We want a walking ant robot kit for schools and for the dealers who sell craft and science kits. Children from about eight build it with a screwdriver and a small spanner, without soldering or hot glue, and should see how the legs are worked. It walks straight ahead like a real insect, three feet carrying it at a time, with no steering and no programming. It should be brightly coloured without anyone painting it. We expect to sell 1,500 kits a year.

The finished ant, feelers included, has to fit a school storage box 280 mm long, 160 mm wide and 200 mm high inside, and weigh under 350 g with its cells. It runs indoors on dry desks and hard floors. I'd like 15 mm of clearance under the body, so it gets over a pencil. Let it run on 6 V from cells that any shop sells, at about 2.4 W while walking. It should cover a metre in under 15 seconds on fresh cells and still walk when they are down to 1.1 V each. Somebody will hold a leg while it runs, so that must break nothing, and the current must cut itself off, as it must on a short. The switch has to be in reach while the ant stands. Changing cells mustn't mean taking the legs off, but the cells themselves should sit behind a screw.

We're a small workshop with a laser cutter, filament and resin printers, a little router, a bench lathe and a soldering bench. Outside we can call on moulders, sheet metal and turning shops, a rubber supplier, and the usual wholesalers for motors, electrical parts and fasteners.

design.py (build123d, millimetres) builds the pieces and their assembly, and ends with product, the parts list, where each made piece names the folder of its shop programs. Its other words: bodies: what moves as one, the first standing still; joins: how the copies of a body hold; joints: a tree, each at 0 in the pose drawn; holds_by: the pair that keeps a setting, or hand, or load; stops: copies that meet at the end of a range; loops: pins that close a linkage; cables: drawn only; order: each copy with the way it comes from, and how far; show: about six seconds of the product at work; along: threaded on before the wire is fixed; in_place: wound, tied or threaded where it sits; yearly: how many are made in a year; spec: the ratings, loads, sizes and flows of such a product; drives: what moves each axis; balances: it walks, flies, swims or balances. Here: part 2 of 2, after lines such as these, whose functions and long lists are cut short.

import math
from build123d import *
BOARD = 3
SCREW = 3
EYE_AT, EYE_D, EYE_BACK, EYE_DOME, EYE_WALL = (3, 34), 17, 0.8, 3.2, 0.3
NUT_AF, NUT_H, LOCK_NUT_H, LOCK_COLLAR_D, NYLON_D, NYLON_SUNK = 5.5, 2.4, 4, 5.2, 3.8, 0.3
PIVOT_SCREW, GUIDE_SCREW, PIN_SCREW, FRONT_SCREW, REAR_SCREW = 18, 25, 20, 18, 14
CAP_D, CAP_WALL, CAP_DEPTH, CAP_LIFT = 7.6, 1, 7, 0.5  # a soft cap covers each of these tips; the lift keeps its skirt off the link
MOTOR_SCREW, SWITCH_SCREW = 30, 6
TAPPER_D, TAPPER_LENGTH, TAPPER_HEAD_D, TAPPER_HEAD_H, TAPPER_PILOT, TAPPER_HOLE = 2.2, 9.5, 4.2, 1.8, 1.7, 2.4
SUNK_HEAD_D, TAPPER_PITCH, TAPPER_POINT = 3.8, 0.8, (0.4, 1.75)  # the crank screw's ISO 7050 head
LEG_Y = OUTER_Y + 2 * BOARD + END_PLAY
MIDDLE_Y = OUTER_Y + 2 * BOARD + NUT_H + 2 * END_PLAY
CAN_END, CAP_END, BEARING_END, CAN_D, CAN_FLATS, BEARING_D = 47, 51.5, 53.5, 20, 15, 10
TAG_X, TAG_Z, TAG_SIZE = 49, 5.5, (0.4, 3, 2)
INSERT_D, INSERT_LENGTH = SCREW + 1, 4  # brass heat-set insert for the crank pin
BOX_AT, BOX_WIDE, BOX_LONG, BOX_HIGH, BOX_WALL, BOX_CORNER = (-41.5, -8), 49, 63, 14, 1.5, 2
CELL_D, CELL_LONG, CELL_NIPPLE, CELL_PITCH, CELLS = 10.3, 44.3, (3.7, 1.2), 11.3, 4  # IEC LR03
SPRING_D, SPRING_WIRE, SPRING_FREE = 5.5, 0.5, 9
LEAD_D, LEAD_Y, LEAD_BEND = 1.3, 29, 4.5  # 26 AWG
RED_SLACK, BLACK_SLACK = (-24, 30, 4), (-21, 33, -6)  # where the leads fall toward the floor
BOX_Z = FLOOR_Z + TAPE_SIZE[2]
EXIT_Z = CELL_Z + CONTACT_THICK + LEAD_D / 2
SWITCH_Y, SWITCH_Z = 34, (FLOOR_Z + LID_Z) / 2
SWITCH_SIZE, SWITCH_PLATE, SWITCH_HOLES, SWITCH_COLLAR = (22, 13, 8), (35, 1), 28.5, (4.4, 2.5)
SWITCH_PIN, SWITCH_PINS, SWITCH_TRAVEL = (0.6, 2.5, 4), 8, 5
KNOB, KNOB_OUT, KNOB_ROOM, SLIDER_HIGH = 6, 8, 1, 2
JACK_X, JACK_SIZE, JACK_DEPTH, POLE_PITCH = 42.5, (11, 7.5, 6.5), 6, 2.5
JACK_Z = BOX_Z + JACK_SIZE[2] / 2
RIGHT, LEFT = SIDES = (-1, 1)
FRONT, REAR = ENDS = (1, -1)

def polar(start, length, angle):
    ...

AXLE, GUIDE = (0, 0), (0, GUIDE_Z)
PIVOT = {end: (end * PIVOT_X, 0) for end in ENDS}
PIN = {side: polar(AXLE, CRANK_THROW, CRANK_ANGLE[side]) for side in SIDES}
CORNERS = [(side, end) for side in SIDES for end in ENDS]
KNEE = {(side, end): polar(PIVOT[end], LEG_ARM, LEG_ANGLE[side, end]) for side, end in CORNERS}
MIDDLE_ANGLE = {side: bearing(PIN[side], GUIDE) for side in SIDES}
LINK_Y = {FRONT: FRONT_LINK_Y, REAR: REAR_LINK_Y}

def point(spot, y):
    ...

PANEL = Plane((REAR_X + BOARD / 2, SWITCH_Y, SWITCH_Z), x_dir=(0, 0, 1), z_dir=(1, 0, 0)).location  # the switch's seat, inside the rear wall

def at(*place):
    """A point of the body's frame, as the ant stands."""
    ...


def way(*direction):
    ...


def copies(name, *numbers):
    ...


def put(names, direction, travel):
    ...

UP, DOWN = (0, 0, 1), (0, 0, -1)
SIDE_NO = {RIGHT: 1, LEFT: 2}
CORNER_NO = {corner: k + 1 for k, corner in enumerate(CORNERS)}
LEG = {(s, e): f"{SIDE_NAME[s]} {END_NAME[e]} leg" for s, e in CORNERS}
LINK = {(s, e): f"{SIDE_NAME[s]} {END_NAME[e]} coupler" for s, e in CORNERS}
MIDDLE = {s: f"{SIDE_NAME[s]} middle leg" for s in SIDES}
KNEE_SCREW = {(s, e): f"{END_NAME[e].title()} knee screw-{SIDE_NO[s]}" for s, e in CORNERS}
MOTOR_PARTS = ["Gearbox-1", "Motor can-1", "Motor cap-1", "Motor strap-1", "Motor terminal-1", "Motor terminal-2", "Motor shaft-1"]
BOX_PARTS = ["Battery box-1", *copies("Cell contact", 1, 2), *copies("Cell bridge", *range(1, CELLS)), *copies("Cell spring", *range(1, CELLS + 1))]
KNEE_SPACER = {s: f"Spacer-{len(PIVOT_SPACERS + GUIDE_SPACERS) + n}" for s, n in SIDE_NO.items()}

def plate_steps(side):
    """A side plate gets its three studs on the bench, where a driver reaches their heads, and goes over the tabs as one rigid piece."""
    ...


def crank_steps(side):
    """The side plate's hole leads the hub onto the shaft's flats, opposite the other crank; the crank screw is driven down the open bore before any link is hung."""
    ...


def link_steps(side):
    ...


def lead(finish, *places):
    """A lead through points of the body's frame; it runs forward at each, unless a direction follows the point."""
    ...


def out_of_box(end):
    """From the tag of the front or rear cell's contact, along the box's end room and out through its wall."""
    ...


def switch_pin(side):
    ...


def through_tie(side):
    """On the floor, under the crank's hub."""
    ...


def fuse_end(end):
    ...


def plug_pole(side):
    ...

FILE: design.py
def socket_to_motor(side):
    """A slack loop from the socket round to one of the motor's tags."""
    start, tag = (JACK_X + JACK_SIZE[0], LEAD_Y + side * POLE_PITCH / 2, JACK_Z), (TAG_X, CAN_FLATS / 2 + TAG_SIZE[1] - LEAD_D / 2, -side * TAG_Z)
    radius = (start[1] - tag[1]) / 2
    return [start, (start[0] + radius, tag[1] + radius, (start[2] + tag[2]) / 2, 0, -1, (tag[2] - start[2]) / (3 * radius)), (*tag, -1, 0, 0)]


RED, YELLOW, BLUE, PALE_BLUE = "#c22a48 paint", "#e8a81e paint", "#4678dc paint", "#b8dcfa paint"  # the board is bought with its faces coloured, and its cut edges stay dark
MOTOR = "TT gear motor 1:120, 3-6 V 0.15 A, double shaft"
BOX = f"battery box 4 x AAA 6 V with leads (springs {SPRING_FREE} mm free)"
SWITCH = f"panel slide switch 3 A, M3 holes {SWITCH_HOLES} apart"
EYE = f"self-adhesive wobbly eye {EYE_D} mm"


def board(folder, finish):
    return {"folder": folder, "material": "MDF", "finish": finish}


def bought(name, material, finish, grams):
    return {"bought": name, "material": material, "finish": finish, "grams": grams}


product = {
    "name": "Walking ant robot kit",
    "yearly": 1500,
    "pieces": {
        "Floor": board("floor", BLUE),
        "Side plate": board("side_plate", YELLOW),
        "Front wall": board("front_wall", BLUE),
        "Rear wall": board("rear_wall", BLUE),
        "Lid": board("lid", PALE_BLUE),
        "Head": board("head", RED),
        "End leg": board("end_leg", RED),
        "Middle leg": board("middle_leg", RED),
        "Coupler": board("coupler", RED),
        "Spacer": board("spacer", RED),
        "Nut spacer": board("nut_spacer", RED),
        "Guide washer": board("spacer", RED),
        "Motor bracket": board("motor_bracket", BLUE),
        "Crank": {"folder": "crank", "material": "PETG", "finish": "white plastic"},
        "Tab ring": bought("O-ring 9 x 3, stretched on", "rubber NBR", "black rubber", 0.3),
        "Eye back": bought(EYE, "PS", "white plastic", 0.2),
        "Eye dome": bought(EYE, "PET", "clear", 0.1),
        "Eye pupil": bought(EYE, "PS", "#2f7df0 plastic", 0.03),
        "Antennae": bought("chenille stem 6 mm", "felt", "#14161f rubber", 0.8),  # matt polyester pile on two twisted steel wires
        "Pivot screw": {"bought": f"ISO7045 M3x{PIVOT_SCREW}"},
        "Guide screw": {"bought": f"ISO7045 M3x{GUIDE_SCREW}"},
        "Crank pin screw": {"bought": f"ISO7045 M3x{PIN_SCREW}"},
        "Pin insert": {"bought": f"INSERT M3x{INSERT_LENGTH}"},
        "Front knee screw": {"bought": f"ISO7045 M3x{FRONT_SCREW}"},
        "Rear knee screw": {"bought": f"ISO7045 M3x{REAR_SCREW}"},
        "Motor screw": {"bought": f"ISO7045 M3x{MOTOR_SCREW}"},
        "Switch screw": {"bought": f"ISO7045 M3x{SWITCH_SCREW}"},
        "Crank screw": {**bought(f"countersunk tapping screw ISO 7050 ST{TAPPER_D} x {TAPPER_LENGTH}", "cold-heading steel C10C", "zinc steel", 0.2),
                        "threads": [{"male": True, "d": TAPPER_D, "pitch": -TAPPER_PITCH, "from": [0, 0, (TAPPER_D - SUNK_HEAD_D) / 2], "to": [0, 0, -TAPPER_LENGTH]}]},
        "Cover screw": {"bought": f"TAPPING {TAPPER_D}x{TAPPER_LENGTH}"},
        "Clamp nut": {"bought": "ISO4032 M3"},
        "Motor nut": {"bought": "ISO10511 M3"},
        "Lock nut": {"bought": "ISO10511 M3"},
        "Nut cap": bought(f"soft PVC push-on cap, {NUT_AF} mm bore, {CAP_DEPTH} mm deep", "PVC", "#f2cf12 plastic", 0.2),
        "Gearbox": bought(MOTOR, "ABS", "#f2cf12 plastic", 12),
        "Motor can": bought(MOTOR, "steel DC01", "zinc steel", 15),
        "Motor cap": bought(MOTOR, "PA6", "black plastic", 1.8),
        "Motor strap": bought(MOTOR, "PET", "clear", 0.3),
        "Motor terminal": bought(MOTOR, "brass C260", "brass", 0.02),
        "Motor shaft": bought(MOTOR, "acetal (POM)", "white plastic", 1.4),
        "Battery box": bought(BOX, "ABS", "black plastic", 10),
        "Cell contact": bought(BOX, "steel DC01", "nickel", 0.2),
        "Cell bridge": bought(BOX, "steel DC01", "nickel", 0.5),
        "Cell spring": bought(BOX, "spring steel", "nickel", 0.15),
        "Battery cover": bought("cover of the 4 x AAA battery box", "ABS", "black plastic", 4.8),
        "Cell": {"bought": "CELL AAA", "grams": 11.5},
        "Switch": {**bought(SWITCH, "steel DC01", "nickel", 5),
                   "threads": [{"male": False, "d": SCREW, "pitch": 0.5, "from": [s * SWITCH_HOLES / 2, 0, 0], "to": [s * SWITCH_HOLES / 2, 0, SWITCH_COLLAR[1]]} for s in SIDES]},
        "Switch slider": bought(SWITCH, "PA6", "black plastic", 0.6),
        "Tape pad": bought("double-sided foam tape pad 25 x 18 x 1", "foam", "white plastic", 0.1),
        "Fuse": bought("resettable PTC fuse, 0.5 A hold, 1 A trip, sleeved", "PVC", "black plastic", 0.4),
        "Socket": bought("keyed 2-pole socket, 2.5 mm pitch, 3 A", "PA6", "white plastic", 0.5),
        "Plug": bought("keyed 2-pole plug, 2.5 mm pitch, 3 A", "PA6", "white plastic", 0.3),
        "Cable tie": bought("cable tie 2.5 mm", "PA6", "white plastic", 0.1),
    },
    "bodies": {
        "frame": ["Floor-1"],
        "crank shaft": ["Motor shaft-1", *copies("Crank", 1, 2), *copies("Crank screw", 1, 2), *copies("Pin insert", 1, 2), *copies("Crank pin screw", 1, 2), *copies("Lock nut", 11, 12), *copies("Nut cap", 11, 12)],
        **{LEG[c]: [f"End leg-{k}", KNEE_SCREW[c], f"Clamp nut-{k}", f"Lock nut-{4 + k}", f"Nut cap-{4 + k}"] + [KNEE_SPACER[c[0]]] * (c[1] == FRONT) for c, k in CORNER_NO.items()},
        **{LINK[c]: [f"Coupler-{k}"] for c, k in CORNER_NO.items()},
        **{MIDDLE[s]: [f"Middle leg-{n}"] for s, n in SIDE_NO.items()},
        "switch slider": ["Switch slider-1"],
    },
    "joins": [
        ["Head-1", "Front wall-1", "press"],  # the slots are set to each batch of board with a gauge; even if they come loose, 18 of lap keep the head on
        ["Antennae-1", "Head-1", "press"],  # the pile grips in the brow, but it is the wire's bend on each side that holds it
        *[[f"Pin insert-{n}", f"Crank-{n}", "press"] for n in SIDE_NO.values()],  # knurled, and pressed in hot
        *[[eye, "Head-1", "glue"] for eye in copies("Eye back", 1, 2)],
        *[[pad, other, "glue"] for pad in copies("Tape pad", 1, 2) for other in ("Floor-1", "Battery box-1")],
        *[["Tape pad-3", other, "glue"] for other in ("Floor-1", "Socket-1")],
        ["Fuse-1", "Battery box-1", "glue"],  # the maker sticks its sleeve to the partition
        *[[f"Nut cap-{k}", f"Lock nut-{k}", "press"] for k in range(1, 13)],  # soft, and stretched over the hexagon
        ["Plug-1", "Socket-1", "press"],  # held as sold, by its contacts and a small latch
        *[["Lid-1", wall, "rests"] for wall in ("Front wall-1", "Rear wall-1")],
        ["Cable tie-1", "Floor-1", "tie"],
    ],
    "joints": [
        {"name": "crank", "type": "hinge", "on": "frame", "moves": "crank shaft", "at": at(0, 0, 0), "axis": way(0, 1, 0)},
        *[{"name": f"{LEG[s, e]} pivot", "type": "hinge", "on": "frame", "moves": LEG[s, e], "at": at(point(PIVOT[e], s * (LEG_Y + BOARD / 2))), "axis": way(0, 1, 0)} for s, e in CORNERS],
        *[{"name": f"{LINK[s, e]} pin", "type": "hinge", "on": "crank shaft", "moves": LINK[s, e], "at": at(point(PIN[s], s * (LINK_Y[e] + BOARD / 2))), "axis": way(0, 1, 0)} for s, e in CORNERS],
        *[{"name": f"{MIDDLE[s]} pin", "type": "hinge", "on": "crank shaft", "moves": MIDDLE[s], "at": at(point(PIN[s], s * (MIDDLE_Y + BOARD / 2))), "axis": way(0, 1, 0)} for s in SIDES],
        {"name": "switch", "type": "slide", "on": "frame", "moves": "switch slider", "at": at(PANEL.position), "axis": way(*UP),
         "range": [0, SWITCH_TRAVEL], "holds_by": ["Switch slider-1", "Switch-1"]},
    ],
    "stops": [{"joint": "switch", "at": end, "between": ["Switch slider-1", "Switch-1"]} for end in (0, SWITCH_TRAVEL)],
    "loops": [
        *[{"between": [LINK[s, e], LEG[s, e]], "at": at(point(KNEE[s, e], s * (LINK_Y[e] + BOARD / 2))), "axis": way(0, 1, 0)} for s, e in CORNERS],
        *[{"between": [MIDDLE[s], "frame"], "type": "slot", "at": at(point(GUIDE, s * (MIDDLE_Y + BOARD / 2))), "axis": way(0, 1, 0), "along": way(point(polar(AXLE, 1, MIDDLE_ANGLE[s]), 0))} for s in SIDES],
    ],
    # The motor has 2.7 ohm, idles at 0.15 A and 80 rpm on 6 V, and gives 0.09 N m an ampere above that at the crank. Walking asks 0.02 to 0.025 N m on average and 0.035 at most.
    # Rated: at 0.48 A, which the fuse holds when cool; beside warm cells it holds less, so that is to be tested. Peak: at stall through 1.5 ohm of cells, fuse and contacts; cells that are down to 1.1 V still give 0.07 N m.
    "drives": [{"joint": "crank", "by": ["Gearbox-1", "Motor shaft-1"], "rated": 0.03, "peak": 0.11, "speed": 480}],
    "balances": True,  # it walks on alternating tripods at 60 rpm and about 90 mm/s; the body rises 6 mm over each middle foot
    # One rail: 6 V from four AAA cells in series; 0.15 A idle, 0.4 A walking, 1.4 A at stall. Switch, plug and leads bear 2 A or more.
    # The fuse opens on a short and on a held leg: the stall current stays over its 1 A trip until the cells are spent, at 1.15 V each.
    # Cell plus, contact, fuse, red lead, slide switch, plug and socket, upper motor tag; lower tag, black lead, socket and plug, contact, cell minus.
    # The switch is the only stop; there is no driver, brake, encoder or sensor. The maker solders the leads to switch, fuse and motor.
    "cables": [
        lead("red plastic", out_of_box(REAR)[0], fuse_end(REAR)),
        lead("red plastic", fuse_end(FRONT), *out_of_box(REAR)[1:], (BOX_AT[0], SWITCH_Y + LEAD_BEND, BOX_Z + EXIT_Z, -1, 0, 0), (*switch_pin(-1), -1, 0, 0)),
        lead("red plastic", switch_pin(1), (*RED_SLACK, 1, -0.15, -0.7), *through_tie(RIGHT), plug_pole(RIGHT)),
        lead("red plastic", *socket_to_motor(RIGHT)),
        lead("black plastic", *out_of_box(FRONT), (*BLACK_SLACK, 1, 0, -0.4), *through_tie(LEFT), plug_pole(LEFT)),
        lead("black plastic", *socket_to_motor(LEFT)),
    ],
    "order": [
        {"put": ["Floor-1"]},
        {"group": "drive", "steps": [
            {"put": MOTOR_PARTS}, put(["Motor bracket-1"], (0, RIGHT, 0), 15), put(["Motor bracket-2"], (0, LEFT, 0), 15),
            put(copies("Motor screw", 1, 2), (0, RIGHT, 0), 35), put(copies("Motor nut", 1, 2), (0, LEFT, 0), 10)]},
        put(["@drive"], UP, 20), put(copies("Tab ring", 5, 6), DOWN, 10),
        put(copies("Tape pad", 1, 2, 3), UP, 10),
        {"group": "battery box", "steps": [{"put": BOX_PARTS}, put(["Fuse-1"], UP, 15)]},  # the maker sticks in the fuse and solders it
        put(["@battery box"], UP, 30), put(copies("Cell", *range(1, CELLS + 1)), UP, 25),
        {"put": ["Battery cover-1"], "path": [way(0, 2, 0), way(0, 0, 15)]}, put(["Cover screw-1"], UP, 12),
        put(["Socket-1"], UP, 25), {"put": ["Plug-1"], "path": [way(-JACK_DEPTH - 1, 0, 0), way(0, 0, 25)]},
        {"put": ["Cable tie-1"], "in_place": "tied"},
        put(["Front wall-1", "Rear wall-1"], UP, 20),
        {"put": ["Switch-1", "Switch slider-1"], "path": [way(KNOB_OUT + 1, 0, 0), way(0, 0, 40)]}, put(copies("Switch screw", 1, 2), (REAR, 0, 0), 15),
        *[step for steps in (plate_steps, crank_steps, link_steps) for side in SIDES for step in steps(side)],
        put(["Lid-1"], UP, 35),
        {"group": "head", "steps": [
            {"put": ["Head-1"]}, *[put([f"Eye {part}-{n}" for part in ("back", "dome", "pupil")], (0, s, 0), 10) for s, n in SIDE_NO.items()],
            {"put": ["Antennae-1"], "in_place": "threaded"}]},
        put(["@head"], UP, 25),
    ],
    "show": [{"move": {"switch": SWITCH_TRAVEL}, "seconds": 0.5}, {"move": {"crank": 1800}, "seconds": 5.5, "steady": True}],
    "spec": {
        "grams": 312,
        "volts": 6, "watts": 2.4,
        "work": [{"drive": "crank", "by": "motor", "out": "right front leg pivot", "travel": 38, "newtons": 40, "rated": 30}],  # the foot's share of the weight, and its drag
    },
}
